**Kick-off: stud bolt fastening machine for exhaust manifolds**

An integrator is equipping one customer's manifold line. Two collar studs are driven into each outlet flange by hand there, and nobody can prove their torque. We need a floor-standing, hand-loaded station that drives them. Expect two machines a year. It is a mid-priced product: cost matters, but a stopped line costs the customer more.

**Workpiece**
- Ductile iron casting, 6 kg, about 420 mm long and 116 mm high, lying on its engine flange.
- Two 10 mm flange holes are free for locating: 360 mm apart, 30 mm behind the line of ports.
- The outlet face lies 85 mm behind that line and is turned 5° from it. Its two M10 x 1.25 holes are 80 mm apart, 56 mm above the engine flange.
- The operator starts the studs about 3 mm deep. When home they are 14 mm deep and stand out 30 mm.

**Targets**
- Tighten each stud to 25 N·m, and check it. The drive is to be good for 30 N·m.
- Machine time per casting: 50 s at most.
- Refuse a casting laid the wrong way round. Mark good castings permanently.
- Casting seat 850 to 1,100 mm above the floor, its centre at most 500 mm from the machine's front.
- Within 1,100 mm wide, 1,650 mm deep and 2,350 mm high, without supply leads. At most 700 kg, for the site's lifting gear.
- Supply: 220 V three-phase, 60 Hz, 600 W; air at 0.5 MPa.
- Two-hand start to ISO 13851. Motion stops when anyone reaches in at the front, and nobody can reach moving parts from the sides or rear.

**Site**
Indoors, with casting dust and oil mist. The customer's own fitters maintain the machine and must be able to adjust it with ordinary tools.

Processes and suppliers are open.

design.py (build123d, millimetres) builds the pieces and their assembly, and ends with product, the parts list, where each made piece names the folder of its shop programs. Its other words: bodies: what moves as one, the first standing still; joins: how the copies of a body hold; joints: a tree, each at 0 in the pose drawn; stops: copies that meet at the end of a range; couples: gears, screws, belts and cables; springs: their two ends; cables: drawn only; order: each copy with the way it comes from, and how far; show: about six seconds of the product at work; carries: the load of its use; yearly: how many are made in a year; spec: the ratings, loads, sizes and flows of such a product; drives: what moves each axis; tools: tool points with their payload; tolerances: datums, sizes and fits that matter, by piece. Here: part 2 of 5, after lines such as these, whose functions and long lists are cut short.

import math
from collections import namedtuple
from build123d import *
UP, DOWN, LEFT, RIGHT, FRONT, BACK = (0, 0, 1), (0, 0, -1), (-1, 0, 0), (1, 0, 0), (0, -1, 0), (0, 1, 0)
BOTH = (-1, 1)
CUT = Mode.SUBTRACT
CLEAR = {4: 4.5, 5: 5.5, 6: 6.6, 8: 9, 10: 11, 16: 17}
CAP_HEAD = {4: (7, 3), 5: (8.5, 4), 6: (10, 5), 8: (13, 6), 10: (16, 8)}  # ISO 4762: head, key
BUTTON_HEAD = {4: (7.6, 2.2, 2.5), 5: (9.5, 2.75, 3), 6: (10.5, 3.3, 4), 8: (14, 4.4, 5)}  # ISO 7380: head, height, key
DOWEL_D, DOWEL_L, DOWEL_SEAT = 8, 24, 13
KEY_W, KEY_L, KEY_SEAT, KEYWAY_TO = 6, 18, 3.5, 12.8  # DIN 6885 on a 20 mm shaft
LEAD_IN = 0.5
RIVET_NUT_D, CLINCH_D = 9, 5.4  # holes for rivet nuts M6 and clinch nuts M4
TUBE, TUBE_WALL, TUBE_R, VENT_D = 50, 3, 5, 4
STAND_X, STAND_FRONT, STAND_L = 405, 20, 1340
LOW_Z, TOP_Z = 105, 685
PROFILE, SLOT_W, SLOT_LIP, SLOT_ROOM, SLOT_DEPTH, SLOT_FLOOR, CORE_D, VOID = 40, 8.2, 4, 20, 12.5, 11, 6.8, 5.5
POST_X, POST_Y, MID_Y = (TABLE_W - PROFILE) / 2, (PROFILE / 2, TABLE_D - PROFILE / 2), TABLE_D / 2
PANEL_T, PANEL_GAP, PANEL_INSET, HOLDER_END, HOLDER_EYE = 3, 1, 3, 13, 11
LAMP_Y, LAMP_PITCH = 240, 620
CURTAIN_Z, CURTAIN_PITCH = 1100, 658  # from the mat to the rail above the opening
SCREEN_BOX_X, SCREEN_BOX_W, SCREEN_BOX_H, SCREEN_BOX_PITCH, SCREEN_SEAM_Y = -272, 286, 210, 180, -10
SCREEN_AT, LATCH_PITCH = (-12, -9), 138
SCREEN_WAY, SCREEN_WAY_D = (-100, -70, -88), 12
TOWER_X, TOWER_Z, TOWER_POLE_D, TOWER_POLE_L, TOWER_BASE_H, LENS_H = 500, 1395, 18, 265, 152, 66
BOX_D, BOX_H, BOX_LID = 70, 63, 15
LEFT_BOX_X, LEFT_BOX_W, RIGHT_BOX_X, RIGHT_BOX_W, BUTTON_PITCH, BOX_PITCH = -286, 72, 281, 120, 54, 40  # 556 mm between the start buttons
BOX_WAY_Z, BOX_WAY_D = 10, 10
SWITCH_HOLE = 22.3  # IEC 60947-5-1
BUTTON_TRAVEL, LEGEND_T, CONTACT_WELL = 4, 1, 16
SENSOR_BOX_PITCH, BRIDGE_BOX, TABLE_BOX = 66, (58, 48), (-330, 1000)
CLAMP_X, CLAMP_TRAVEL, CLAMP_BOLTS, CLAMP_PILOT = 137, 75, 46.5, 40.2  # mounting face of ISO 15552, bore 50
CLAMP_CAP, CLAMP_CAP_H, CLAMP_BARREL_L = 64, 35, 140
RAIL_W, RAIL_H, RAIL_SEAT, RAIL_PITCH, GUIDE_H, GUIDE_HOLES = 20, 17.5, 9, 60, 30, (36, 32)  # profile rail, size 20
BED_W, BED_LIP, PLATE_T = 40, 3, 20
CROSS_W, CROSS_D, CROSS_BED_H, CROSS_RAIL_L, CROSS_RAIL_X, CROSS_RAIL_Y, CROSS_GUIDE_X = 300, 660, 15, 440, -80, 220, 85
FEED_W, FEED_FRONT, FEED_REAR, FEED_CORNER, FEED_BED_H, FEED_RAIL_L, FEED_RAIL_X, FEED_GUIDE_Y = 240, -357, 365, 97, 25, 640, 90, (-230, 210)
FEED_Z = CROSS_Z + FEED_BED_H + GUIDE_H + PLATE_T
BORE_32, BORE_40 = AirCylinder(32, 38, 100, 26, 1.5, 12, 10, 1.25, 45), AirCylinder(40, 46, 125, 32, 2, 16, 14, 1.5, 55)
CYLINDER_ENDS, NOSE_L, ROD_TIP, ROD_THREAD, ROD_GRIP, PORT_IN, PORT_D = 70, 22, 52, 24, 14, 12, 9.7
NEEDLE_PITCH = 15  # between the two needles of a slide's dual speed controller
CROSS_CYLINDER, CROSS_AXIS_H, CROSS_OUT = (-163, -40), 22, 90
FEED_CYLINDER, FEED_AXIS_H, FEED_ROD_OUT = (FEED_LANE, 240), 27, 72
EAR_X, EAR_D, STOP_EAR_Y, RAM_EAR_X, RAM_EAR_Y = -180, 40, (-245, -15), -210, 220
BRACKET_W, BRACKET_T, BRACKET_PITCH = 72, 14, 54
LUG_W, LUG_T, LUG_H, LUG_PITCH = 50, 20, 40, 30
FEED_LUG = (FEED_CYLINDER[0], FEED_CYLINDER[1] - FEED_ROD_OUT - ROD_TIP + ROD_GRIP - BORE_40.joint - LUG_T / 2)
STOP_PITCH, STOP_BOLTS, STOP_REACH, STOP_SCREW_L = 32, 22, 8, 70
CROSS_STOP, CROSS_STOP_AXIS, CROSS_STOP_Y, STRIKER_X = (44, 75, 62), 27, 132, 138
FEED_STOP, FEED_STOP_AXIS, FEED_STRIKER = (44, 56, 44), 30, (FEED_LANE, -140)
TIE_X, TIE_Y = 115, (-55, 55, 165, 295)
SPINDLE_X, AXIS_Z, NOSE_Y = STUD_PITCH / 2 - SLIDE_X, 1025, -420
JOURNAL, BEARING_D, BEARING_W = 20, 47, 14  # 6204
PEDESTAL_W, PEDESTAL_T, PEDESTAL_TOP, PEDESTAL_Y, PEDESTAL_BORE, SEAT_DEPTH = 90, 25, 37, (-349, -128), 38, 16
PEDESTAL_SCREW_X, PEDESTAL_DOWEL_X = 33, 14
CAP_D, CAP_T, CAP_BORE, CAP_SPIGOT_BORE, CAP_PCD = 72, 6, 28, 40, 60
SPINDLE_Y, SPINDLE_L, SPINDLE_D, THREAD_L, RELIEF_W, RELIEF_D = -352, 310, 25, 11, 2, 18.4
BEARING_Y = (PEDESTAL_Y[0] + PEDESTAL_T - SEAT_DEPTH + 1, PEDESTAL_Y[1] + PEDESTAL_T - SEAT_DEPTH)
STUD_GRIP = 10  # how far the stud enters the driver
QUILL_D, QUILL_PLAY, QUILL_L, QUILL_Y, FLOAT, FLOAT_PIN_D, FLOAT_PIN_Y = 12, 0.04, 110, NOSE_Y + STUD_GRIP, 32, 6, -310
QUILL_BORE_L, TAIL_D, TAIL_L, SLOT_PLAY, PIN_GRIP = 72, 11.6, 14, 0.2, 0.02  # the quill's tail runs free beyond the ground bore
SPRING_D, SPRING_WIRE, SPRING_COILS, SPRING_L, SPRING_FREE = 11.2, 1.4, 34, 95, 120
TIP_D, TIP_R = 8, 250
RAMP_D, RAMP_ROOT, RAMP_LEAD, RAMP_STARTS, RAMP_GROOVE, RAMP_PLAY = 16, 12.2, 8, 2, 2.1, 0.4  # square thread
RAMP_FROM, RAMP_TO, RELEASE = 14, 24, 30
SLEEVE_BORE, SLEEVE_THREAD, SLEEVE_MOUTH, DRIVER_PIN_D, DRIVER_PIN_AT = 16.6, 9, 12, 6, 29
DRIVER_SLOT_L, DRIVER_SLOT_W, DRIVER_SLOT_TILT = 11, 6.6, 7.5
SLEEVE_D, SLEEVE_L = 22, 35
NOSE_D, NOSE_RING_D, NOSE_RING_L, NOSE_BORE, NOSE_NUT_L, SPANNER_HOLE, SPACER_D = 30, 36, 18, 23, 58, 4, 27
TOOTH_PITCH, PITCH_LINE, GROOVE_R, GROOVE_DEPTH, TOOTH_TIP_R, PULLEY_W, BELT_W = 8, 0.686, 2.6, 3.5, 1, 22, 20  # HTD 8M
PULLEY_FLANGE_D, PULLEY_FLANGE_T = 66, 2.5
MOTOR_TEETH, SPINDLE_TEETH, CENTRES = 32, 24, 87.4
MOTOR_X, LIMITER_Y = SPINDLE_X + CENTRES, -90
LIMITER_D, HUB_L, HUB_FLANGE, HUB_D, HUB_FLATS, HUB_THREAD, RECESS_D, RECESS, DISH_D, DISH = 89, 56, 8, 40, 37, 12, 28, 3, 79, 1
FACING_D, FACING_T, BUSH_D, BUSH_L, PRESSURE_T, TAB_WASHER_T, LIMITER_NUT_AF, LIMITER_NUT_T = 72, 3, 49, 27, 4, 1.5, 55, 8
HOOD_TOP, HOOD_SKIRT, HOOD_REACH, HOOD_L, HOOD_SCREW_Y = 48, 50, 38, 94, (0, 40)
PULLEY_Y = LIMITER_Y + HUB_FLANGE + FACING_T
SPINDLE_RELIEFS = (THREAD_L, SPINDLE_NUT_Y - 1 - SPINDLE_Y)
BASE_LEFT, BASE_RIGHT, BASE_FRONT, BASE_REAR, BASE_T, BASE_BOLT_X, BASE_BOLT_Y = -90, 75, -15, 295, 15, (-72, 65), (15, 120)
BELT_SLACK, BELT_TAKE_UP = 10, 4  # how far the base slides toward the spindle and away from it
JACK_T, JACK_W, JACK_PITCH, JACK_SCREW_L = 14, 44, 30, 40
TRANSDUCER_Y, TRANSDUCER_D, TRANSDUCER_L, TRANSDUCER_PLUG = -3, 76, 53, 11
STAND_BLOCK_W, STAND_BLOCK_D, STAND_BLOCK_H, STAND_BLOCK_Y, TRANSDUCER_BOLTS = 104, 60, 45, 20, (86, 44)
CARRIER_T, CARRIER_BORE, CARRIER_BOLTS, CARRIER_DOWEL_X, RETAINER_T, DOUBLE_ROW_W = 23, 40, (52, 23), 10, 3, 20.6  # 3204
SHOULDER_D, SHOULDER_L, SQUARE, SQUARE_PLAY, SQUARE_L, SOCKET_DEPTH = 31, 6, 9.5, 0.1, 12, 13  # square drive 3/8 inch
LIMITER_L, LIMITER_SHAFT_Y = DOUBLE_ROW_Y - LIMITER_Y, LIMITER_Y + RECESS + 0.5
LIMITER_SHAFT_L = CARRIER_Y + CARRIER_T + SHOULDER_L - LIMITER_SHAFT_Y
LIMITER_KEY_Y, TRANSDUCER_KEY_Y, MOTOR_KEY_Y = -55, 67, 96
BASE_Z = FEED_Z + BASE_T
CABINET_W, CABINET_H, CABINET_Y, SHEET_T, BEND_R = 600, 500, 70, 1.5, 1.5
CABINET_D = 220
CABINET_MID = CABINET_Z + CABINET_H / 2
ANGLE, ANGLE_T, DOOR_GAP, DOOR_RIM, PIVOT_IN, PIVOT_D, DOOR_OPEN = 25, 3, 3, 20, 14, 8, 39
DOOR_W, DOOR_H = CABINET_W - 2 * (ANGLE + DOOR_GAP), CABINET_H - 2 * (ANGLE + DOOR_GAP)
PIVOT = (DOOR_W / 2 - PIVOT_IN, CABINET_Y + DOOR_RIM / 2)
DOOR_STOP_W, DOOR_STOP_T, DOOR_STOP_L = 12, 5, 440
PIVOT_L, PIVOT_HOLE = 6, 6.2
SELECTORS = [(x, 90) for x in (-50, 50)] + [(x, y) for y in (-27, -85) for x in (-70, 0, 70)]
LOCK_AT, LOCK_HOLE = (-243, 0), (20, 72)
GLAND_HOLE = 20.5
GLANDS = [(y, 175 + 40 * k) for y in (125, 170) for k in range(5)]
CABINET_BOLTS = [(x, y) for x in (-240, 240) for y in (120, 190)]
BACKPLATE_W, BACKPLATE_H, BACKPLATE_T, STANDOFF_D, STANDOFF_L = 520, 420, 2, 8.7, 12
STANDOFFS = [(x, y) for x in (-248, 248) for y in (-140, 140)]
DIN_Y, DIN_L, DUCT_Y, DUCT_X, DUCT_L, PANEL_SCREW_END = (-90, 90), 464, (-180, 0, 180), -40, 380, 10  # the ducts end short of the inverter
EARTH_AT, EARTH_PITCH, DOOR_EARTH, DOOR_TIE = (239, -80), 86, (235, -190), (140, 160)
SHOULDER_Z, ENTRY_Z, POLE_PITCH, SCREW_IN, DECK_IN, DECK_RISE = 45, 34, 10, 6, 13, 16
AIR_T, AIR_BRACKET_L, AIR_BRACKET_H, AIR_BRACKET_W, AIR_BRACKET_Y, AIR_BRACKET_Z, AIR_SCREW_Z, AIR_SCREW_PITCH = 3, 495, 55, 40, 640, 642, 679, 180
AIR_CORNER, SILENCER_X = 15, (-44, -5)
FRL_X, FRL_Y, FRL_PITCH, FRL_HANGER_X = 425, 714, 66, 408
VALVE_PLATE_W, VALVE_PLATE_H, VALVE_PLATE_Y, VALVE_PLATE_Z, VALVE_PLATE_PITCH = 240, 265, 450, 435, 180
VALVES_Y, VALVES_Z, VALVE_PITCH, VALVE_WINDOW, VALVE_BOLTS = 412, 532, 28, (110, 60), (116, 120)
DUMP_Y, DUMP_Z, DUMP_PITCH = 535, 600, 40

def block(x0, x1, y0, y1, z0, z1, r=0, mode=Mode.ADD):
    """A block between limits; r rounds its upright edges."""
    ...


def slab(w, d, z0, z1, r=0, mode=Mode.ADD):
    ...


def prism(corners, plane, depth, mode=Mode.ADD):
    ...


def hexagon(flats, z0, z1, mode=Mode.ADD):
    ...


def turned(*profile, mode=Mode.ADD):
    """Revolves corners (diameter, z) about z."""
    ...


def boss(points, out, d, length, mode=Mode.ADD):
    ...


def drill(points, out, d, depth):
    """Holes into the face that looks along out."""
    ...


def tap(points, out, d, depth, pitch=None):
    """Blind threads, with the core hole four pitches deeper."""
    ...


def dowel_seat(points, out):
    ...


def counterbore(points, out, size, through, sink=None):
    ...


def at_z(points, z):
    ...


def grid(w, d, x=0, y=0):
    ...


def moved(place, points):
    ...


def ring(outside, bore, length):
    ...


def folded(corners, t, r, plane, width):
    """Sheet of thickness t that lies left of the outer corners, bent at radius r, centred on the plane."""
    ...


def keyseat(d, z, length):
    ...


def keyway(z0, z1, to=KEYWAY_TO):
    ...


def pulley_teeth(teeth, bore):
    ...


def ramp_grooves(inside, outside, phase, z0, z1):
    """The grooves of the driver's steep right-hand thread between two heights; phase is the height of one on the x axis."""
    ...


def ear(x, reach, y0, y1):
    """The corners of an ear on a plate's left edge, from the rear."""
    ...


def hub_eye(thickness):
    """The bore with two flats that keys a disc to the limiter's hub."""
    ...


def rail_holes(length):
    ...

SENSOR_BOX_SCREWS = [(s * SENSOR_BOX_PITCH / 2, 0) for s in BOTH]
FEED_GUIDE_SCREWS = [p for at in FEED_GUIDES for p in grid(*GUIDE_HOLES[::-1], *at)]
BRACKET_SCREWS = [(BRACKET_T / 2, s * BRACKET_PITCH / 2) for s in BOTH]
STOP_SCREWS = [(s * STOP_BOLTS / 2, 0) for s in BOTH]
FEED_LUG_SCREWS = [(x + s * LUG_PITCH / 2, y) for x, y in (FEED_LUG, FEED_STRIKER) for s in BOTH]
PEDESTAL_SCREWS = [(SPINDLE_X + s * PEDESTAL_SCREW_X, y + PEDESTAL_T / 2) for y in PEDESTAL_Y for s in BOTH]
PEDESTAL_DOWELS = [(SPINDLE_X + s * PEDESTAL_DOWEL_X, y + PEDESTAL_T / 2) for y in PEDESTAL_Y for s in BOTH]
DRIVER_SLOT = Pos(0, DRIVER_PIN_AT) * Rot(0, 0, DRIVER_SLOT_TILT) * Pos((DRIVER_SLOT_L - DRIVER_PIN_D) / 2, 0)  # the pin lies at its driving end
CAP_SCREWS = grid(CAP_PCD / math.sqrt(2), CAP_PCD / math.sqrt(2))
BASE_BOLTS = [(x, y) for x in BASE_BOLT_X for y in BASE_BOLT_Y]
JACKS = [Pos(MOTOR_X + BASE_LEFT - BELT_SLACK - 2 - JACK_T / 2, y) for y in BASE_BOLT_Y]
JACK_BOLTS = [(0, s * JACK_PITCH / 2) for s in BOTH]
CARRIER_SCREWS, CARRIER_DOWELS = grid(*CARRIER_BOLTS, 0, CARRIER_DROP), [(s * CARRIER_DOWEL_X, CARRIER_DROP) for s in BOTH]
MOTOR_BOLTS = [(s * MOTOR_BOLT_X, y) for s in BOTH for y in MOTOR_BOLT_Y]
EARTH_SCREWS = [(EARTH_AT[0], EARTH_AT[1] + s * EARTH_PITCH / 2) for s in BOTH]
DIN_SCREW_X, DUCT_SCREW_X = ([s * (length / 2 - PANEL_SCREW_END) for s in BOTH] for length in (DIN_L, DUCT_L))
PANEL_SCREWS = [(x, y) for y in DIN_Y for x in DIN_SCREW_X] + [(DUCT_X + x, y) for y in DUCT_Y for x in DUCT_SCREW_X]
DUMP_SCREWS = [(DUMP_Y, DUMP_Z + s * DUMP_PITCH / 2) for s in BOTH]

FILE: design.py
def make_feed_plate():
    edge = FEED_W / 2
    outline = [(-edge, FEED_FRONT), (edge - FEED_CORNER, FEED_FRONT), (edge, FEED_FRONT + FEED_CORNER), (edge, FEED_REAR), (-edge, FEED_REAR)]
    ears = [corner for _, y in (FEED_LUG, FEED_STRIKER) for corner in ear(-edge, EAR_X, y - EAR_D / 2, y + EAR_D / 2)]
    with BuildPart() as part:
        prism(outline + ears, Plane.XY.offset(-PLATE_T), PLATE_T)
        counterbore(at_z(FEED_GUIDE_SCREWS, 0), UP, 5, PLATE_T, 9)
        counterbore(at_z(FEED_LUG_SCREWS, 0), UP, 8, PLATE_T)
        counterbore(at_z(PEDESTAL_SCREWS, -PLATE_T), DOWN, 8, PLATE_T)
        drill(at_z(PEDESTAL_DOWELS, 0), UP, DOWEL_D, PLATE_T)  # right through, so that the reamer reaches the pedestals
        drill([(MOTOR_X + x, y, 0) for x, y in BASE_BOLTS], UP, 8, PLATE_T)
        tap([p for jack in JACKS for p in at_z(moved(jack, JACK_BOLTS), 0)], UP, 6, 12)
        tap([(TIE_X, y, 0) for y in TIE_Y], UP, 4, 8)
    return part.part


def cylinder_bracket(cylinder, axis_h):
    with BuildPart() as part:
        block(0, BRACKET_T, -BRACKET_W / 2, BRACKET_W / 2, 0, 2 * axis_h - 1)
        drill([(0, 0, axis_h)], LEFT, cylinder.nose + 0.3, BRACKET_T)
        counterbore(at_z(BRACKET_SCREWS, 2 * axis_h - 1), UP, 6, 2 * axis_h - 1, 8)
    return part.part


def make_cross_bracket():
    return cylinder_bracket(BORE_32, CROSS_AXIS_H)


def make_feed_bracket():
    return cylinder_bracket(BORE_40, FEED_AXIS_H)


def hanging_block():
    slab(LUG_T, LUG_W, -LUG_H, 0)
    tap([(0, s * LUG_PITCH / 2, 0) for s in BOTH], UP, 8, 17)


def make_striker():
    with BuildPart() as part:
        hanging_block()
    return part.part


def make_cross_lug():
    with BuildPart() as part:
        hanging_block()
        drill([(LUG_T / 2, 0, CROSS_AXIS_H - CROSS_BED_H - GUIDE_H)], RIGHT, BORE_32.tip, LUG_T)
    return part.part


def make_feed_lug():
    with BuildPart() as part:
        hanging_block()
        drill([(LUG_T / 2, 0, FEED_AXIS_H - FEED_BED_H - GUIDE_H)], RIGHT, BORE_40.tip, LUG_T)
    return part.part


def stop_block(size, axis_h):
    """Carries a stop screw M10 and a shock absorber M12 x 1."""
    length, width, height = size
    with BuildPart() as part:
        slab(length, width, 0, height)
        drill(at_z(STOP_SCREWS, height), UP, CLEAR[8], height)
        drill([(length / 2, -STOP_PITCH / 2, axis_h)], RIGHT, 10, length)
        drill([(length / 2, STOP_PITCH / 2, axis_h)], RIGHT, 12, length)
    return part.part


def make_cross_stop():
    return stop_block(CROSS_STOP, CROSS_STOP_AXIS)


def make_feed_stop():
    return stop_block(FEED_STOP, FEED_STOP_AXIS)


# Spindle


def make_bearing_pedestal():
    foot = AXIS_Z - FEED_Z
    with BuildPart() as part:
        block(-PEDESTAL_W / 2, PEDESTAL_W / 2, -PEDESTAL_TOP, foot, 0, PEDESTAL_T)
        drill([(0, 0, PEDESTAL_T)], UP, PEDESTAL_BORE, PEDESTAL_T)
        drill([(0, 0, PEDESTAL_T)], UP, BEARING_D, SEAT_DEPTH)  # 47 H7
        chamfer(part.edges().filter_by(GeomType.CIRCLE).sort_by(Axis.Z)[-1], LEAD_IN)
        tap(at_z(CAP_SCREWS, PEDESTAL_T), UP, 5, 12)
        tap([(-PEDESTAL_W / 2, y, PEDESTAL_T / 2) for y in HOOD_SCREW_Y], LEFT, 5, 10)
        tap([(s * PEDESTAL_SCREW_X, foot, PEDESTAL_T / 2) for s in BOTH], BACK, 8, 17)
        drill([(s * PEDESTAL_DOWEL_X, foot, PEDESTAL_T / 2) for s in BOTH], BACK, DOWEL_D, DOWEL_SEAT + 2)
    return part.part


def make_bearing_cap():
    """Its spigot locates the rear bearing; turned round, it leaves the front bearing 1 mm of float each way."""
    spigot, pilot = BEARING_W - SEAT_DEPTH, BEARING_D - 0.1
    with BuildPart() as part:
        turned((CAP_SPIGOT_BORE, spigot), (pilot - 1, spigot), (pilot, spigot + LEAD_IN), (pilot, 0), (CAP_D, 0), (CAP_D, CAP_T - LEAD_IN), (CAP_D - 1, CAP_T),
               (CAP_BORE, CAP_T), (CAP_BORE, 0), (CAP_SPIGOT_BORE, 0))
        drill(at_z(CAP_SCREWS, CAP_T), UP, CLEAR[5], CAP_T)
    return part.part


def make_spindle():
    front, rear = BEARING_Y[0] + BEARING_W - SPINDLE_Y, BEARING_Y[1] - SPINDLE_Y
    with BuildPart() as part:
        turned((0, 0), (JOURNAL - 2, 0), (JOURNAL, 1), (JOURNAL, front), (SPINDLE_D, front), (SPINDLE_D, rear), (JOURNAL, rear),
               (JOURNAL, SPINDLE_L - 1), (JOURNAL - 2, SPINDLE_L), (0, SPINDLE_L))  # 20 k5; M20 x 1 at both ends
        for z in SPINDLE_RELIEFS:
            turned((RELIEF_D, z), (JOURNAL, z), (JOURNAL, z + RELIEF_W), (RELIEF_D, z + RELIEF_W), mode=CUT)
        drill([(0, 0, 0)], DOWN, QUILL_D, QUILL_BORE_L)
        drill([(0, 0, 0)], DOWN, QUILL_D - 0.2, QUILL_Y + QUILL_L + SPRING_L - SPINDLE_Y)
        with BuildSketch(Plane.YZ):
            with Locations((0, FLOAT_PIN_Y + FLOAT / 2 - SPINDLE_Y)):
                SlotOverall(FLOAT + FLOAT_PIN_D, FLOAT_PIN_D + SLOT_PLAY, rotation=90)  # its flanks are hardened and greased
        extrude(amount=SPINDLE_D, both=True, mode=CUT)
        keyseat(JOURNAL, PULLEY_Y + PULLEY_W / 2 - SPINDLE_Y, KEY_L)
    return part.part


def make_nose_nut():
    ring_from, ring_to, floor = NOSE_NUT_L - 2 - NOSE_RING_L, NOSE_NUT_L - 2, NOSE_NUT_L - THREAD_L - RELIEF_W
    with BuildPart() as part:
        turned((NOSE_BORE, 0), (NOSE_D - 4, 0), (NOSE_D, 8), (NOSE_D, ring_from), (NOSE_RING_D - 2, ring_from), (NOSE_RING_D, ring_from + 1), (NOSE_RING_D, ring_to),
               (SPACER_D, ring_to), (SPACER_D, NOSE_NUT_L), (JOURNAL, NOSE_NUT_L), (JOURNAL, floor), (NOSE_BORE, floor))
        drill([(NOSE_RING_D / 2, 0, ring_from + SPANNER_HOLE)], RIGHT, SPANNER_HOLE, NOSE_RING_D)
    return part.part


def make_spindle_spacer():
    return ring(SPACER_D, JOURNAL + 0.1, PULLEY_Y - PULLEY_FLANGE_T - BEARING_Y[1] - BEARING_W)


def make_quill():
    """The stud bears on its domed tip; its head has a two-start square thread for the driver's sleeve."""
    shank, front, rear = QUILL_D - QUILL_PLAY, RAMP_FROM - STUD_GRIP, RAMP_TO - STUD_GRIP
    with BuildPart() as part:
        with BuildSketch(Plane.XZ) as half:
            with BuildLine():
                dome = CenterArc((0, TIP_R), TIP_R, -90, math.degrees(math.asin(TIP_D / 2 / TIP_R)))
                Polyline(dome @ 1, (TIP_D / 2, front), (RAMP_D / 2, front), (RAMP_D / 2, rear), (shank / 2, rear), (shank / 2, QUILL_L - TAIL_L - 1),
                         (TAIL_D / 2, QUILL_L - TAIL_L), (TAIL_D / 2, QUILL_L - LEAD_IN), (TAIL_D / 2 - LEAD_IN, QUILL_L), (0, QUILL_L), (0, 0))
            make_face()
        revolve(half.sketch, Axis.Z)
        ramp_grooves(RAMP_ROOT, RAMP_D + 1, front, front - 1, rear + 1)
        drill([(QUILL_D / 2, 0, DRIVER_PIN_AT - STUD_GRIP)], RIGHT, DRIVER_PIN_D - PIN_GRIP, QUILL_D)
        drill([(QUILL_D / 2, 0, FLOAT_PIN_Y - QUILL_Y)], RIGHT, FLOAT_PIN_D - PIN_GRIP, QUILL_D)
    return part.part


def make_driver_sleeve():
    """Screws onto the stud M10 x 1.25 until that jams on the quill's tip. The square thread, packed with MoS2 grease, bears those 18 kN at 95 MPa,
    and in reverse draws the tip back 0.7 mm; the pin only ends that turn. The thread's play lets the mouth find a stud 0.5 mm off the axis."""
    core = RAMP_ROOT + RAMP_PLAY
    with BuildPart() as part:
        turned((10, 1), (SLEEVE_MOUTH, 0), (SLEEVE_D - 4, 0), (SLEEVE_D, 2), (SLEEVE_D, SLEEVE_L), (SLEEVE_BORE, SLEEVE_L), (SLEEVE_BORE, RAMP_TO), (core, RAMP_TO),
               (core, RAMP_FROM), (SLEEVE_BORE, RAMP_FROM), (SLEEVE_BORE, SLEEVE_THREAD), (10, SLEEVE_THREAD))
        ramp_grooves(core - 1, RAMP_D + RAMP_PLAY, RAMP_FROM + RAMP_LEAD / RAMP_STARTS / 2, RAMP_FROM - 1, RAMP_TO + 1)
        for turn in (0, 180):
            with BuildSketch(Plane.YZ.rotated((0, 0, turn))):
                with Locations(DRIVER_SLOT):
                    SlotOverall(DRIVER_SLOT_L, DRIVER_SLOT_W)
            extrude(amount=SLEEVE_D, mode=CUT)
    return part.part


def make_float_spring():
    return ring(SPRING_D, SPRING_D - 2 * SPRING_WIRE, SPRING_L)


def make_belt_guard():
    side, corner = -PEDESTAL_W / 2 - SHEET_T, BEND_R + SHEET_T
    roof, back = HOOD_L - corner, HOOD_TOP + HOOD_SKIRT - corner
    with BuildPart() as part:
        folded([(side, HOOD_SKIRT), (side, -HOOD_TOP), (HOOD_REACH, -HOOD_TOP)], SHEET_T, BEND_R, Plane.XY.offset(roof / 2), roof)
        folded([(HOOD_REACH, HOOD_L), (side, HOOD_L), (side, 0)], SHEET_T, BEND_R, Plane.XZ.offset(back / 2 - HOOD_SKIRT), back)
        drill([(side, y, PEDESTAL_T / 2) for y in HOOD_SCREW_Y], LEFT, CLEAR[5], SHEET_T)
    return part.part


# Motor base and torque limiter


def make_motor_base():
    with BuildPart() as part:
        block(BASE_LEFT, BASE_RIGHT, BASE_FRONT, BASE_REAR, -BASE_T, 0)
        with BuildSketch():
            with Locations(*moved(Pos((BELT_SLACK - BELT_TAKE_UP) / 2, 0), BASE_BOLTS)):
                SlotCenterToCenter(BELT_SLACK + BELT_TAKE_UP + 2, CLEAR[8])  # the two on the right run out at the edge
        extrude(amount=-BASE_T, mode=CUT)
        drill(at_z(MOTOR_BOLTS, 0), UP, 8, BASE_T)
        drill(at_z(grid(*TRANSDUCER_BOLTS, 0, STAND_BLOCK_Y), 0), UP, 6, BASE_T)
    return part.part


def make_jack_block():
    """Two of them push the motor base square and tension the belt."""
    with BuildPart() as part:
        slab(JACK_T, JACK_W, 0, BASE_T)
        drill(at_z(JACK_BOLTS, BASE_T), UP, CLEAR[6], BASE_T)
        drill([(JACK_T / 2, 0, BASE_T / 2)], RIGHT, 6, JACK_T)
    return part.part


def make_transducer_block():
    front, axis = -STAND_BLOCK_D / 2, AXIS_Z - BASE_Z
    with BuildPart() as part:
        slab(STAND_BLOCK_W, STAND_BLOCK_D, 0, STAND_BLOCK_H)
        drill(at_z(grid(*TRANSDUCER_BOLTS), STAND_BLOCK_H), UP, CLEAR[6], STAND_BLOCK_H)
        tap([(x, front, axis - drop) for x, drop in CARRIER_SCREWS], FRONT, 8, 19)
        dowel_seat([(x, front, axis - drop) for x, drop in CARRIER_DOWELS], FRONT)
    return part.part


def make_bearing_carrier():
    """Takes the belt's pull from the limiter's own bearing into the block, past the transducer."""
    foot = AXIS_Z - BASE_Z - 1
    with BuildPart() as part:
        with BuildSketch():
            Circle(TRANSDUCER_D / 2)
            Rectangle(TRANSDUCER_D, foot, align=(Align.CENTER, Align.MIN))
        extrude(amount=CARRIER_T)
        drill([(0, 0, CARRIER_T)], UP, CARRIER_BORE, CARRIER_T)
        drill([(0, 0, CARRIER_T)], UP, BEARING_D, DOUBLE_ROW_W)  # 47 H7
        chamfer([e for e in part.edges().filter_by(GeomType.CIRCLE).group_by(Axis.Z)[-1] if e.is_closed], LEAD_IN)
        tap(at_z(CAP_SCREWS, CARRIER_T), UP, 5, 11)
        dowel_seat(at_z(CARRIER_DOWELS, CARRIER_T), UP)
        counterbore(at_z(CARRIER_SCREWS, 0), DOWN, 8, CARRIER_T)
    return part.part


def make_bearing_retainer():
    with BuildPart() as part:
        turned((CARRIER_BORE, 0), (CAP_D, 0), (CAP_D, RETAINER_T), (CARRIER_BORE, RETAINER_T))
        drill(at_z(CAP_SCREWS, RETAINER_T), UP, CLEAR[5], RETAINER_T)
    return part.part


def make_limiter_shaft():
    """Its socket takes only torque from the transducer's square."""
    shoulder = LIMITER_SHAFT_L - SHOULDER_L
    with BuildPart() as part:
        turned((0, 0), (JOURNAL - 1, 0), (JOURNAL, LEAD_IN), (JOURNAL, shoulder), (SHOULDER_D, shoulder), (SHOULDER_D, LIMITER_SHAFT_L), (0, LIMITER_SHAFT_L))  # 20 k5
        tap([(0, 0, 0)], DOWN, 6, 16)
        drill([(0, 0, LIMITER_SHAFT_L)], UP, SQUARE, SOCKET_DEPTH + 4)
        slab(SQUARE + SQUARE_PLAY, SQUARE + SQUARE_PLAY, LIMITER_SHAFT_L - SOCKET_DEPTH, LIMITER_SHAFT_L, mode=CUT)
        keyseat(JOURNAL, LIMITER_KEY_Y - LIMITER_SHAFT_Y, KEY_L)
    return part.part


def make_limiter_hub():
    with BuildPart() as part:
        turned((DISH_D, 0), (LIMITER_D - 4, 0), (LIMITER_D, 2), (LIMITER_D, HUB_FLANGE), (HUB_D, HUB_FLANGE), (HUB_D, HUB_L - 1), (HUB_D - 2, HUB_L), (SHOULDER_D, HUB_L),
               (SHOULDER_D, LIMITER_L), (JOURNAL + 1, LIMITER_L), (JOURNAL, LIMITER_L - LEAD_IN), (JOURNAL, RECESS), (RECESS_D, RECESS), (RECESS_D, DISH), (DISH_D, DISH))
        with Locations(*[(0, s * (HUB_FLATS + 10) / 2, HUB_FLANGE + BUSH_L + LIMITER_L / 2) for s in BOTH]):
            Box(HUB_D, 10, LIMITER_L, mode=CUT)
        keyway(RECESS, LIMITER_L)
    return part.part


def make_limiter_bush():
    return ring(BUSH_D - 0.06, HUB_D + 0.05, BUSH_L)


def make_limiter_pulley():
    with BuildPart() as part:
        pulley_teeth(MOTOR_TEETH, BUSH_D)
        chamfer([e for e in part.edges().filter_by(GeomType.CIRCLE) if e.is_closed], LEAD_IN)
    return part.part


def make_pressure_plate():
    with BuildPart() as part:
        boss([(0, 0, 0)], UP, LIMITER_D, PRESSURE_T)
        hub_eye(PRESSURE_T)
    return part.part


def make_limiter_nut():
    return nut(HUB_D, LIMITER_NUT_AF, LIMITER_NUT_T)  # M40 x 1.5


# Cabinet


def make_cabinet_wrapper():
    side, back = CABINET_W / 2, CABINET_D - ANGLE_T
    with BuildPart() as part:
        folded([(side, 0), (side, back), (-side, back), (-side, 0)], SHEET_T, BEND_R, Plane.XY, CABINET_H - 2 * SHEET_T)
        drill([(side, y - CABINET_Y - ANGLE_T, z - CABINET_MID) for y, z in GLANDS], RIGHT, GLAND_HOLE, SHEET_T)
        drill([(x, back, z) for x, z in STANDOFFS], BACK, STANDOFF_D, SHEET_T)
    return part.part


def cabinet_end():
    block(-CABINET_W / 2, CABINET_W / 2, 0, CABINET_D - ANGLE_T, 0, SHEET_T, 1)


def make_cabinet_top():
    with BuildPart() as part:
        cabinet_end()
    return part.part


def make_cabinet_floor():
    with BuildPart() as part:
        cabinet_end()
        drill([(x, y - CABINET_Y - ANGLE_T, SHEET_T) for x, y in CABINET_BOLTS], UP, CLEAR[6], SHEET_T)
    return part.part


def frame_angle(opening):
    """Angle steel with its corner along the door opening, mitred at both ends."""
    prism([(0, 0), (ANGLE, 0), (ANGLE, ANGLE_T), (ANGLE_T, ANGLE_T), (ANGLE_T, ANGLE), (0, ANGLE)], Plane.XY.offset(-opening / 2 - ANGLE), opening + 2 * ANGLE)
    prism([(0, -opening / 2), (ANGLE, -opening / 2 - ANGLE), (ANGLE, opening / 2 + ANGLE), (0, opening / 2)], Plane.XZ.offset(-ANGLE), ANGLE, Mode.INTERSECT)


def make_cabinet_jamb():
    with BuildPart() as part:
        frame_angle(CABINET_H - 2 * ANGLE)
    return part.part


def make_cabinet_sill():
    with BuildPart() as part:
        frame_angle(CABINET_W - 2 * ANGLE)
        drill([(0, DOOR_RIM / 2, s * PIVOT[0]) for s in BOTH], LEFT, PIVOT_HOLE, ANGLE_T)  # at both ends, so that one piece serves above and below
    return part.part


def make_door_stop():
    with BuildPart() as part:
        block(0, DOOR_STOP_W, 0, DOOR_STOP_T, -DOOR_STOP_L / 2, DOOR_STOP_L / 2)
    return part.part


def make_door():
    corner = 2 * (BEND_R + SHEET_T)
    with BuildPart() as part:
        for size, plane, width in ((DOOR_W, Plane.XZ, DOOR_H), (DOOR_H, Plane.YZ, DOOR_W)):
            folded([(size / 2, -DOOR_RIM), (size / 2, 0), (-size / 2, 0), (-size / 2, -DOOR_RIM)], SHEET_T, BEND_R, plane, width - corner)
        drill(at_z(SELECTORS, 0), UP, SWITCH_HOLE, SHEET_T)
        with Locations(LOCK_AT):
            Box(*LOCK_HOLE, 4 * SHEET_T, mode=CUT)
        drill([(s * PIVOT[0], DOOR_H / 2, -DOOR_RIM / 2) for s in BOTH], BACK, PIVOT_D + 0.3, DOOR_H)  # it can be hung on either hand
    return part.part


def make_backplate():
    with BuildPart() as part:
        slab(BACKPLATE_W, BACKPLATE_H, -BACKPLATE_T, 0, 3)
        drill(at_z(STANDOFFS, 0), UP, CLEAR[6], BACKPLATE_T)
        drill(at_z(PANEL_SCREWS + EARTH_SCREWS, 0), UP, CLINCH_D, BACKPLATE_T)
    return part.part


# Air set


def make_air_bracket():
    with BuildPart() as part:
        folded([(AIR_T - AIR_BRACKET_W, 0), (AIR_T, 0), (AIR_T, AIR_BRACKET_H)], AIR_T, AIR_T, Plane.XZ, AIR_BRACKET_L)
        fillet(part.edges().filter_by(Axis.X).group_by(Axis.Z)[-1], AIR_CORNER)
        drill([(0, k * AIR_SCREW_PITCH, AIR_SCREW_Z - AIR_BRACKET_Z) for k in (-1, 0, 1)], LEFT, CLEAR[6], AIR_T)
        drill([(FRL_HANGER_X - STAND_X - TUBE / 2, FRL_Y - AIR_BRACKET_Y + s * FRL_PITCH / 2, 0) for s in BOTH], DOWN, CLEAR[5], AIR_T)
    return part.part

def make_valve_plate():
    valves = (VALVES_Y - VALVE_PLATE_Y, VALVES_Z - VALVE_PLATE_Z)
    with BuildPart() as part:
        block(-VALVE_PLATE_W / 2, VALVE_PLATE_W / 2, 0, VALVE_PLATE_H, -AIR_T, 0, 5)
        with BuildSketch():
            with Locations(valves):
                RectangleRounded(*VALVE_WINDOW, 5)
        extrude(amount=-AIR_T, mode=CUT)
        drill([(s * VALVE_PLATE_PITCH / 2, TOP_Z - VALVE_PLATE_Z, 0) for s in BOTH], UP, CLEAR[6], AIR_T)
        drill(at_z(grid(*VALVE_BOLTS, *valves), 0), UP, CLINCH_D, AIR_T)
        drill([(y - VALVE_PLATE_Y, z - VALVE_PLATE_Z, 0) for y, z in DUMP_SCREWS], UP, CLEAR[5], AIR_T)
    return part.part


# Standard parts


def cap_screw(d, length):
    head, key = CAP_HEAD[d]
    with BuildPart() as part:
        turned((0, -length), (d - 1, -length), (d, 0.5 - length), (d, 0), (head, 0), (head, 0.9 * d), (0.9 * head, d), (0, d))
        hexagon(key, 0.45 * d, d, CUT)
    return part.part


def button_screw(d, length):
    head, height, key = BUTTON_HEAD[d]
    with BuildPart() as part:
        turned((0, -length), (d - 1, -length), (d, 0.5 - length), (d, 0), (head, 0), (head, 0.15 * height), (0.85 * head, 0.5 * height), (0.45 * head, height), (0, height))
        hexagon(key, 0.4 * height, height, CUT)
    return part.part


def hex_screw(d, length, flats, height):
    """Threaded up to its head."""
    with BuildPart() as part:
        turned((0, -length), (d - 1, -length), (d, 0.5 - length), (d, 0), (0, 0))
        hexagon(flats, 0, height)
    return part.part


def nut(d, flats, height):
    with BuildPart() as part:
        hexagon(flats, 0, height)
        drill([(0, 0, height)], UP, d, height)
    return part.part


def pin(d, length):
    with BuildPart() as part:
        turned((0, 0), (0.8 * d, 0), (d, 0.1 * d), (d, length - 0.1 * d), (0.8 * d, length), (0, length))
    return part.part


def make_pivot_screw():
    with BuildPart() as part:
        turned((0, -PIVOT_L - 11), (6, -PIVOT_L - 11), (6, -PIVOT_L), (PIVOT_D, -PIVOT_L), (PIVOT_D, 0), (13, 0), (13, 5.5), (0, 5.5))  # ISO 7379
        hexagon(4, 2.5, 5.5, CUT)
    return part.part


def make_earth_stud():
    with BuildPart() as part:
        turned((0, 0), (7.5, 0), (7.5, 1), (6, 1), (6, 16), (0, 16))  # ISO 13918
    return part.part


def make_clinch_nut():
    with BuildPart() as part:
        turned((4, -0.9), (CLINCH_D, -0.9), (CLINCH_D, 0), (7.9, 0), (7.9, 2), (4, 2))
    return part.part


def make_lock_nut():
    with BuildPart() as part:
        turned((JOURNAL, 0), (32, 0), (32, 6.6), (27, 9.6), (JOURNAL, 9.6))
        with PolarLocations(16, 4):
            Box(4, 4, 20, mode=CUT)
    return part.part


def grommet(hole, bore, wall):
    """A rubber sleeve that is squeezed into its hole up to its flange."""
    with BuildPart() as part:
        turned((bore, -wall), (hole + 0.4, -wall), (hole + 0.4, 0), (hole + 4, 0), (hole + 4, 2), (bore, 2))
    return part.part


def make_key():
    with BuildPart() as part:
        with BuildSketch(Plane.YZ):
            SlotOverall(KEY_L, KEY_W, rotation=90)
        extrude(amount=KEY_W)
    return part.part


# Bought parts of stand and guard


def make_levelling_foot():
    with BuildPart() as part:
        turned((0, 0), (76, 0), (76, 9), (68, 14), (30, 20), (16, 20), (16, 160), (0, 160))
        hexagon(22, 20, 32)
    return part.part


def make_tube_cap():
    bore = TUBE - 2 * TUBE_WALL
    with BuildPart() as part:
        slab(TUBE, TUBE, 0, 3, 3)
        slab(bore, bore, -12, 0, TUBE_R - TUBE_WALL)
        slab(bore - 4, bore - 4, -12, 0, 1, CUT)
    return part.part


def make_post_cap():
    with BuildPart() as part:
        slab(PROFILE, PROFILE, 0, PANEL_T, 2)
        boss([(0, 0, 0)], DOWN, CORE_D, 10)  # its ribs, 7.3 across before they are crushed
    return part.part


def make_slot_nut():
    with BuildPart() as part:
        slab(20, 16, -SLOT_LIP - 3.8, -SLOT_LIP)
        slab(20, SLOT_W - 0.4, -SLOT_LIP, -1)
        drill([(0, 0, 0)], UP, 5, SLOT_DEPTH)
    return part.part


def make_hammer_nut():
    """Goes in through the slot's mouth and locks with a quarter turn."""
    with BuildPart() as part:
        slab(SLOT_W - 0.4, 16, -SLOT_LIP - 3.8, -SLOT_LIP, 1)
        boss([(0, 0, -SLOT_LIP)], UP, SLOT_W - 0.8, SLOT_LIP - 1)
        drill([(0, 0, 0)], UP, 5, SLOT_DEPTH)
    return part.part


def make_panel_holder():
    half = SLOT_W / 2
    with BuildPart() as part:
        slab(24, PROFILE - 2 * (PANEL_INSET + PANEL_T), 0, 18, 2)
        for s in BOTH:
            prong = [(half - 1.2, 0), (half, 0), (half, -SLOT_LIP), (half + 0.4, -SLOT_LIP), (half - 0.6, -7), (half - 1.2, -7)]
            prism([(s * y, z) for y, z in prong], Plane.YZ.offset(-6), 12)
        drill([(0, PROFILE / 2, HOLDER_EYE)], BACK, 5, PROFILE)
    return part.part


def make_lamp():
    with BuildPart() as part:
        slab(LAMP_PITCH + 20, 40, 0, 3, 4)
        slab(LAMP_PITCH - 20, 40, 3, 14)
        boss([(10 - LAMP_PITCH / 2, 0, 18)], RIGHT, 32, LAMP_PITCH - 20)
        drill([(s * LAMP_PITCH / 2, 0, 3) for s in BOTH], UP, CLEAR[5], 3)
    return part.part


def make_curtain_bar():
    with BuildPart() as part:
        slab(CURTAIN_PITCH + 14, 28, 0, 13, 4)
        slab(CURTAIN_PITCH - 18, 14, 12, 13, mode=CUT)
        counterbore([(s * CURTAIN_PITCH / 2, 0, 13) for s in BOTH], UP, 5, 13, 3)
    return part.part


def make_curtain_window():
    with BuildPart() as part:
        slab(CURTAIN_PITCH - 18, 14, 12, 13)
    return part.part


def make_screen_box():
    """Open toward +z, where its lid meets it."""
    with BuildPart() as part:
        slab(SCREEN_BOX_W, SCREEN_BOX_H, -88, 0, 6)
        slab(SCREEN_BOX_W + 6, SCREEN_BOX_H + 6, -8, 0, 9)
        slab(SCREEN_BOX_W - 6, SCREEN_BOX_H - 6, -85, 0, 3, CUT)
        drill([(s * SCREEN_BOX_PITCH / 2, -SCREEN_BOX_H / 2, SCREEN_SEAM_Y - POST_Y[0]) for s in BOTH], FRONT, CLEAR[5], 3)
        drill([SCREEN_WAY], DOWN, SCREEN_WAY_D, 3)
    return part.part


def make_screen_lid():
    with BuildPart() as part:
        slab(SCREEN_BOX_W, SCREEN_BOX_H, 0, 22, 6)
        fillet(part.edges().group_by(Axis.Z)[-1], 3)
        slab(SCREEN_BOX_W + 6, SCREEN_BOX_H + 6, 0, 7, 9)
        slab(SCREEN_BOX_W - 6, SCREEN_BOX_H - 6, 0, 19, 3, CUT)
        with Locations(SCREEN_AT):
            Box(190, 126, 60, mode=CUT)
    return part.part


def make_screen_latch():
    with BuildPart() as part:
        block(0, 7, -10, 10, -58, -14, 2)
        block(0, 7, -11, 11, 10, 19, 2)
        boss([(5, s * 8, -30) for s in BOTH], UP, 2.5, 44)
    return part.part


def make_screen_hinge():
    with BuildPart() as part:
        block(-2, 0, -15, 15, -8, 7)
        boss([(-4, -15, 0)], BACK, 6, 30)
    return part.part


def make_touch_panel():
    with BuildPart() as part:
        slab(205, 141, 0, 6, 4)
        slab(189.6, 125.6, -40, 0)
        for s in BOTH:
            prism([(s * 94, -3), (s * 95.5, -3), (s * 94, -12)], Plane.XZ.offset(-10), 20)
        block(-96, 96, -52, 64, 5, 6, mode=CUT)
        block(-88, -56, -66, -56, 5, 6, 1, CUT)
    return part.part


def make_touch_glass():
    with BuildPart() as part:
        block(-96, 96, -52, 64, 5, 6)
        block(-77, 77, -42, 54, 5.7, 6, mode=CUT)
    return part.part


def make_tower_pole():
    with BuildPart() as part:
        turned((13, -18), (TOWER_POLE_D, -18), (TOWER_POLE_D, TOWER_POLE_L), (13, TOWER_POLE_L))
    return part.part


def make_tower_base():
    with BuildPart() as part:
        turned((0, 0), (30, 0), (32, 14), (54, 14), (56, 16), (56, TOWER_BASE_H), (0, TOWER_BASE_H))
        with Locations((0, 0, 97)):
            with PolarLocations(28, 6, -92, 60):
                Box(6, 2.6, 9, mode=CUT)
        drill([(0, -28, 48)], FRONT, 11, 1.5)
    return part.part


def make_tower_lens():
    ribs = [corner for z in range(4, 24, 4) for corner in ((56, z - 1), (54.6, z), (56, z + 1))]
    with BuildPart() as part:
        turned((0, 0), (56, 0), *ribs, (56, LENS_H - 1), (54, LENS_H), (0, LENS_H))
    return part.part


def make_tower_cap():
    with BuildPart() as part:
        turned((0, 0), (55, 0), (54, 12), (48, 16), (0, 17))
    return part.part


# Bought controls


def box_corners(width):
    return grid(width - 13, BOX_D - 13)


def button_box(width, buttons):
    with BuildPart() as part:
        slab(width, BOX_D, 0, BOX_H, 3)
        slab(width - 5, BOX_D - 5, 3, BOX_H, 1, CUT)
        boss(at_z(box_corners(width), 3), UP, 10, BOX_H - 3)
        drill(at_z(box_corners(width), BOX_H), UP, 4, 12)
        drill([(s * BOX_PITCH / 2, 0, 3) for s in BOTH], UP, CLEAR[4], 3)
        drill([(x, BOX_D / 2, BOX_WAY_Z) for x in buttons], BACK, BOX_WAY_D, 3)
    return part.part


def button_lid(width, buttons):
    with BuildPart() as part:
        slab(width, BOX_D, -BOX_LID, 0, 3)
        chamfer(part.edges().group_by(Axis.Z)[0] + part.edges().group_by(Axis.Z)[-1], 0.6)
        slab(width - 5, BOX_D - 5, -BOX_LID, -3, 1, CUT)
        boss(at_z(box_corners(width), -BOX_LID), UP, 10, BOX_LID - 3)
        drill(at_z(box_corners(width), 0), UP, CLEAR[4], BOX_LID)
        drill(at_z(box_corners(width), 0), UP, 8, 3)
        drill([(x, 0, 0) for x in buttons], UP, SWITCH_HOLE, 3)
    return part.part


def switch_bezel(d, height, well):
    """The head of a 22 mm switch, with its threaded barrel."""
    with BuildPart() as part:
        turned((12, -14), (22, -14), (22, 0), (d, 0), (d, height - 1), (d - 2, height), (well, height), (well, 2), (12, 2))
    return part.part


def make_start_button():
    stem = BUTTON_TRAVEL - CONTACT_WELL - 3
    with BuildPart() as part:
        turned((0, stem), (11.8, stem), (11.8, 2 + BUTTON_TRAVEL), (37.8, 2 + BUTTON_TRAVEL), (37.8, 22), (34, 23), (22, 23), (20, 22), (0, 22))
    return part.part


def make_stop_mushroom():
    stem = BUTTON_TRAVEL - CONTACT_WELL - 3 - LEGEND_T
    with BuildPart() as part:
        turned((0, stem), (11.8, stem), (11.8, 2 + BUTTON_TRAVEL), (23.8, 2 + BUTTON_TRAVEL), (23.8, 27), (40, 27), (40, 35), (34, 40), (0, 42))
    return part.part


def make_selector_knob():
    stem = -CONTACT_WELL - SHEET_T - LEGEND_T
    with BuildPart() as part:
        turned((0, stem), (11.8, stem), (11.8, 2), (25.8, 2), (25.8, 12), (0, 12))
        prism([(-4.5, 12), (-4.5, 0), (-2, -17), (2, -17), (4.5, 0), (4.5, 12)], Plane.XY.offset(12), 12)
    return part.part


def make_selector_lever():
    with BuildPart() as part:
        add(make_selector_knob())
        prism([(-3.5, -5), (-1.5, -30), (1.5, -30), (3.5, -5)], Plane.XY.offset(14), 10)
    return part.part


def make_contact_block():
    with BuildPart() as part:
        boss([(0, 0, 0)], DOWN, 30, 14)
        slab(30, 36, -44, -14, 2)
        drill([(0, 0, 0)], UP, 22, CONTACT_WELL)
    return part.part


def make_legend_plate():
    with BuildPart() as part:
        boss([(0, 0, 0)], UP, 34, LEGEND_T)
        block(-6, 6, 0, 24, 0, LEGEND_T)
        block(-21, 21, 22, 35, 0, LEGEND_T, 1)
        drill([(0, 0, LEGEND_T)], UP, SWITCH_HOLE, LEGEND_T)
    return part.part


def make_door_lock():
    w, h = LOCK_HOLE
    with BuildPart() as part:
        slab(26, 84, 0, 3, 2)
        slab(w - 0.2, h - 0.2, -16, 0)
        for s in BOTH:
            prism([(s * (w / 2 - 1), -SHEET_T), (s * (w / 2 + 0.4), -SHEET_T), (s * (w / 2 - 1), -10)], Plane.XZ.offset(-8), 16)
        slab(15, 62, -6, 3, 5, CUT)
        block(-6, 6, -12, 29, -6, 4, 3)
        drill([(0, 20, 4)], UP, 8, 1)
        drill([(0, 0, -16)], DOWN, 8.1, 8)
    return part.part


def make_lock_tongue():
    """A quarter turn takes it 8 mm behind the door stop; its flanks draw the door in."""
    face = -DOOR_RIM - DOOR_STOP_T - 0.3
    with BuildPart() as part:
        boss([(0, 0, face)], UP, 8, -8 - face)
        prism([(-4, face), (4, face), (9, face - 1.5), (9, face - 3), (-9, face - 3), (-9, face - 1.5)], Plane.XZ.offset(-8), 36)
    return part.part


def make_earth_bar():
    with BuildPart() as part:
        slab(10, EARTH_PITCH + 14, 0, 10)
        boss([(0, k * POLE_PITCH, 10) for k in range(-3, 4)], UP, 7, 3)
        drill([(0, s * EARTH_PITCH / 2, 10) for s in BOTH], UP, CLEAR[4], 10)
    return part.part


def make_gland():
    with BuildPart() as part:
        turned((0, -9), (20, -9), (20, 0), (32, 0), (32, 2), (22, 2), (22, 10), (28, 10), (28, 24), (22, 30), (0, 30))
        hexagon(27, 2, 7)
        drill([(0, 0, 30)], UP, 13, 39)  # its rubber insert, with a hole for each cable
    return part.part


def make_mains_plug():
    with BuildPart() as part:
        turned((0, 0), (22, 0), (30, 25), (54, 40), (54, 90), (49, 90), (49, 125), (45, 125), (45, 92), (0, 92))  # IEC 60309, 16 A
        boss([(x, y, 92) for x, y in grid(19, 19)], UP, 5, 30)
    return part.part


def make_din_rail():
    half = [(13.5, 0), (13.5, 6.5), (17.5, 6.5), (17.5, 7.5), (12.5, 7.5), (12.5, 1)]  # EN 60715, 35 x 7.5
    with BuildPart() as part:
        prism(half + [(-y, z) for y, z in half[::-1]], Plane.YZ.offset(-DIN_L / 2), DIN_L)
        drill([(x, 0, 1) for x in DIN_SCREW_X], UP, CLEAR[4], 1)
    return part.part


def make_duct():
    with BuildPart() as part:
        slab(DUCT_L, 40, 0, 60)
        slab(DUCT_L, 36, 2, 60, mode=CUT)
        with Locations((0, 0, 33)):
            with GridLocations(POLE_PITCH, 0, DUCT_L // POLE_PITCH - 1, 1):
                Box(5, 40, 42, mode=CUT)
        drill([(x, 0, 2) for x in DUCT_SCREW_X], UP, CLEAR[4], 2)
    return part.part


def make_duct_cover():
    with BuildPart() as part:
        slab(DUCT_L, 43, 55, 61.5)
        slab(DUCT_L, 40, 55, 60, mode=CUT)
    return part.part


def rail_device(width, height, depth, poles, decks):
    """A housing that clips on the 35 mm rail, with one or two decks of screw terminals in each shoulder."""
    row = [(k - poles // 2) * POLE_PITCH for k in range(poles)]
    with BuildPart() as part:
        slab(width, height - 2 * decks * DECK_IN, SHOULDER_Z, depth, 1)
        for deck in range(decks):
            half, rise = height / 2 - deck * DECK_IN, deck * DECK_RISE
            slab(width, 2 * half, 7.5, SHOULDER_Z + rise)
            for s in BOTH:
                drill([(x, s * (half - SCREW_IN), SHOULDER_Z + rise) for x in row], UP, 5, 4)
                drill([(x, s * half, ENTRY_Z + rise) for x in row], (0, s, 0), 4, 1)
        for s in BOTH:
            prism([(s * 17.5, 7.5), (s * 17.5, 6.5), (s * 17, 6.5), (s * 18, 3.5), (s * 19, 3.5), (s * 19, 7.5)], Plane.YZ.offset(-width / 2), width)
    return part.part


def make_sensor_box():
    with BuildPart() as part:
        slab(SENSOR_BOX_PITCH + 12, 28, 0, 13, 3)
        boss([(x, y, 13) for x in (-21, -7, 7, 21) for y in (-7, 7)], UP, 9, 5)
        drill(at_z(SENSOR_BOX_SCREWS, 13), UP, CLEAR[4], 13)
    return part.part


def make_tie_mount():
    with BuildPart() as part:
        slab(10, 22, 0, 9, 1)
        slab(10, 10, 2, 9, mode=CUT)
        drill([(0, 0, 2)], UP, CLEAR[4], 2)
    return part.part


# Bought pneumatics and guides


def round_cylinder(c):
    """Its mounting face lies at z = 0 and its rod leaves toward +z; ports G1/8."""
    length = c.stroke + CYLINDER_ENDS
    with BuildPart() as part:
        turned((0, -length), (c.outside - 2, -length), (c.outside, 1 - length), (c.outside, 0), (c.nose, 0), (c.nose, NOSE_L), (c.rod + 0.1, NOSE_L),
               (c.rod + 0.1, -24), (c.bore, -24), (c.bore, 24 - length), (0, 24 - length))
        for z, inward in ((-PORT_IN, DOWN), (PORT_IN - length, UP)):
            drill([(c.outside / 2, 0, z)], RIGHT, 15, 2)
            drill([(c.outside / 2, 0, z)], RIGHT, PORT_D, 10)
            boss([(c.outside / 2 - 9, 0, z)], inward, 3, 13, CUT)
    return part.part


def piston_rod(c):
    with BuildPart() as part:
        turned((0, -46 - c.stroke), (c.bore - 0.1, -46 - c.stroke), (c.bore - 0.1, -24 - c.stroke), (c.rod, -24 - c.stroke), (c.rod, ROD_TIP - ROD_THREAD),
               (c.tip, ROD_TIP - ROD_THREAD), (c.tip, ROD_TIP), (0, ROD_TIP))
    return part.part


def floating_joint(c):
    with BuildPart() as part:
        hexagon(c.tip + 7, 0, 20)
        turned((0, 20), (2 * c.tip, 20), (2 * c.tip + 8, 24), (2 * c.tip + 8, c.joint), (c.tip, c.joint), (c.tip, c.joint + 17), (0, c.joint + 17))
        drill([(0, 0, 0)], DOWN, c.tip, ROD_GRIP + 3)
    return part.part


def band_switch(c):
    with BuildPart() as part:
        boss([(0, 0, -4)], UP, c.outside + 1.6, 8)
        block(c.outside / 2 - 1, c.outside / 2 + 9, -4, 4, -12, 12)
        drill([(0, 0, 12)], UP, c.outside, 24)
    return part.part


def speed_controller(*outlets, dual=False, pilot=None):
    """The needle over the port meters the air out; a dual controller's second needle meters it in. A pilot tube 4 leaves along pilot."""
    with BuildPart() as part:
        turned((0, -6), (PORT_D, -6), (PORT_D, 0), (14, 0), (14, 18), (6, 18), (6, 22), (10, 22), (10, 28), (0, 28))
        if dual:
            boss([(NEEDLE_PITCH, 0, 11)], UP, 6, 11)
            boss([(NEEDLE_PITCH, 0, 22)], UP, 10, 6)
        for out in outlets:
            boss([(0, 0, 11)], out, 11, 22)
            boss([(0, 0, 11)], out, 6, 22, CUT)
        if pilot:
            boss([(0, 0, 11)], pilot, 8, 16)
            boss([(0, 0, 11)], pilot, 4, 16, CUT)
        drill([(0, 0, -6)], DOWN, 4, 17)
    return part.part


def clamp_cap(z):
    slab(CLAMP_CAP, CLAMP_CAP, z, z + CLAMP_CAP_H, 4)
    drill([(CLAMP_CAP / 2, 0, z + CLAMP_CAP_H / 2)], RIGHT, PORT_D, 12)


def make_clamp_cylinder_head():
    with BuildPart() as part:
        clamp_cap(0)
        boss([(0, 0, 0)], DOWN, 40, 12)
        drill([(0, 0, CLAMP_CAP_H)], UP, 20.1, CLAMP_CAP_H + 12)
        drill([(22, 0, CLAMP_CAP_H)], UP, 3, CLAMP_CAP_H / 2)
        drill(at_z(grid(CLAMP_BOLTS, CLAMP_BOLTS), 0), DOWN, 8, 16)
    return part.part


def make_clamp_cylinder_barrel():
    top = CLAMP_CAP_H + CLAMP_BARREL_L
    with BuildPart() as part:
        slab(58, 58, CLAMP_CAP_H, top, 12)
        boss(at_z(grid(CLAMP_BOLTS, CLAMP_BOLTS), CLAMP_CAP_H), UP, 13, CLAMP_BARREL_L)
        drill([(0, 0, top)], UP, 50, CLAMP_BARREL_L)
        block(9, 15, -29, -25.5, CLAMP_CAP_H, top, mode=CUT)
    return part.part


def make_clamp_cylinder_cap():
    with BuildPart() as part:
        clamp_cap(CLAMP_CAP_H + CLAMP_BARREL_L)
        drill([(22, 0, CLAMP_CAP_H + CLAMP_BARREL_L)], DOWN, 3, CLAMP_CAP_H / 2)
    return part.part


def make_clamp_rod():
    top = CLAMP_CAP_H + CLAMP_BARREL_L
    with BuildPart() as part:
        turned((0, -57), (18, -57), (18, -27), (20, -27), (20, top - 40), (49.9, top - 40), (49.9, top), (0, top))
    return part.part


def make_groove_switch():
    with BuildPart() as part:
        block(9, 15, -33, -25.5, -13, 13)
    return part.part


def make_shock_absorber():
    with BuildPart() as part:
        turned((0, 0), (8, 0), (8, 4), (12, 4), (12, 70), (0, 70))
    return part.part


def profile_rail(length):
    half = [(10, 0), (10, 5), (7.5, 7.5), (7.5, 10.5), (10, 13), (10, 16), (8.5, RAIL_H)]
    with BuildPart() as part:
        prism(half + [(-y, z) for y, z in half[::-1]], Plane.YZ.offset(-length / 2), length)
        drill([(x, 0, RAIL_H) for x in rail_holes(length)], UP, 6, RAIL_H)
        drill([(x, 0, RAIL_H) for x in rail_holes(length)], UP, 9.5, RAIL_H - RAIL_SEAT)
    return part.part


def make_guide_block():
    half = [(10.3, 0), (10.3, 5.1), (7.8, 7.6), (7.55, 10.5), (10.05, 13), (10.05, 16), (8.5, RAIL_H + 0.05)]
    with BuildPart() as part:
        slab(51, 44, 4.6, GUIDE_H)
        slab(77.5, 42, 4.6, GUIDE_H - 1)
        prism(half + [(-y, z) for y, z in half[::-1]], Plane.YZ.offset(-40), 80, CUT)
        drill(at_z(grid(*GUIDE_HOLES), GUIDE_H), UP, 5, 7)
    return part.part


def make_air_set_heads():
    with BuildPart() as part:
        for y in (-FRL_PITCH, 0, FRL_PITCH):
            block(-26, 26, y - 27, y + 27, -62, -12, 7)
            boss([(0, y, -62)], DOWN, 50, 14)
        for s in BOTH:
            block(-26, 18, s * FRL_PITCH / 2 - 7, s * FRL_PITCH / 2 + 7, -56, -4)
            block(-26, -8, s * FRL_PITCH / 2 - 7, s * FRL_PITCH / 2 + 7, -4, 0)
        boss([(0, 0, -12)], UP, 36, 4)
        boss([(-4, FRL_PITCH - 8, -12)], UP, 16, 10)
        boss([(15, FRL_PITCH + 15, -12)], UP, 14, 9)
        boss([(26, y + s * 17, -37) for y in (-FRL_PITCH, FRL_PITCH) for s in BOTH], LEFT, 6, 1.5, CUT)
        boss([(-26, 0, -37)], LEFT, 42, 20)
        boss([(0, FRL_PITCH + 27, -37)], BACK, 15, 16)
        drill([(FRL_HANGER_X - FRL_X, s * FRL_PITCH / 2, 0) for s in BOTH], UP, 5, 12)
    return part.part


def make_air_bowl():
    with BuildPart() as part:
        turned((0, -94), (10, -94), (10, -78), (36, -78), (44, -70), (44, 0), (0, 0))
        with Locations((0, 0, -36)):
            with PolarLocations(22, 4, 45):
                Box(5, 9, 50, mode=CUT)
    return part.part


def make_regulator_knob():
    with BuildPart() as part:
        turned((0, -45), (30, -45), (34, -20), (40, -16), (40, 0), (0, 0))
    return part.part


def make_air_inlet():
    with BuildPart() as part:
        turned((0, -105), (11, -105), (13, -85), (22, -82), (22, -50), (16, -48), (16, -34), (20, -32), (20, 6), (12, 11), (0, 11))
        boss([(0, 0, 0)], BACK, 17, 22)
    return part.part


def make_hose_plug():
    with BuildPart() as part:
        turned((0, 0), (12, 0), (12, 36), (9, 38), (12, 42), (11, 50), (0, 50))
        hexagon(17, 6, 30)
        drill([(0, 0, 50)], UP, 6, 50)
    return part.part


def make_valve_base():
    with BuildPart() as part:
        slab(130, 135, 0, 25, 2)
        boss([((k - 1.5) * VALVE_PITCH, s * 15, 0) for k in range(4) for s in BOTH], DOWN, 13, 14)
        boss([(65, 40, 13)], RIGHT, 15, 16)
        drill(at_z(grid(*VALVE_BOLTS), 25), UP, CLEAR[4], 25)
        drill([(x, -67.5, 13) for x in SILENCER_X], FRONT, 13.2, 10)
    return part.part


def make_valve():
    with BuildPart() as part:
        slab(26, 48, 25, 55, 2)
        boss([(0, 0, 55)], UP, 7, 2)
    return part.part


def make_valve_coil():
    with BuildPart() as part:
        block(-12, 12, -62, -24, 25, 57, 3)
        block(-10, 10, -56, -32, 57, 72, 2)
    return part.part


def make_dump_valve():
    """With its coil above, its silencer below and a knob that takes a padlock."""
    with BuildPart() as part:
        slab(60, 70, 0, 55, 4)
        block(-15, 15, 35, 65, 12, 44, 3)
        boss([(0, -35, 28)], FRONT, 24, 55)
        boss([(0, 0, 55)], UP, 30, 18)
        drill([(15, 0, 66)], RIGHT, 7, 30)
        boss([(-30, s * 18, 37) for s in BOTH], LEFT, 15, 16)
        drill([(0, s * DUMP_PITCH / 2, 0) for s in BOTH], DOWN, 5, 12)
    return part.part


def make_silencer():
    with BuildPart() as part:
        turned((0, -8), (13.2, -8), (13.2, 0), (18, 0), (18, 12), (23, 14), (23, 80), (20, 83), (0, 83))
    return part.part
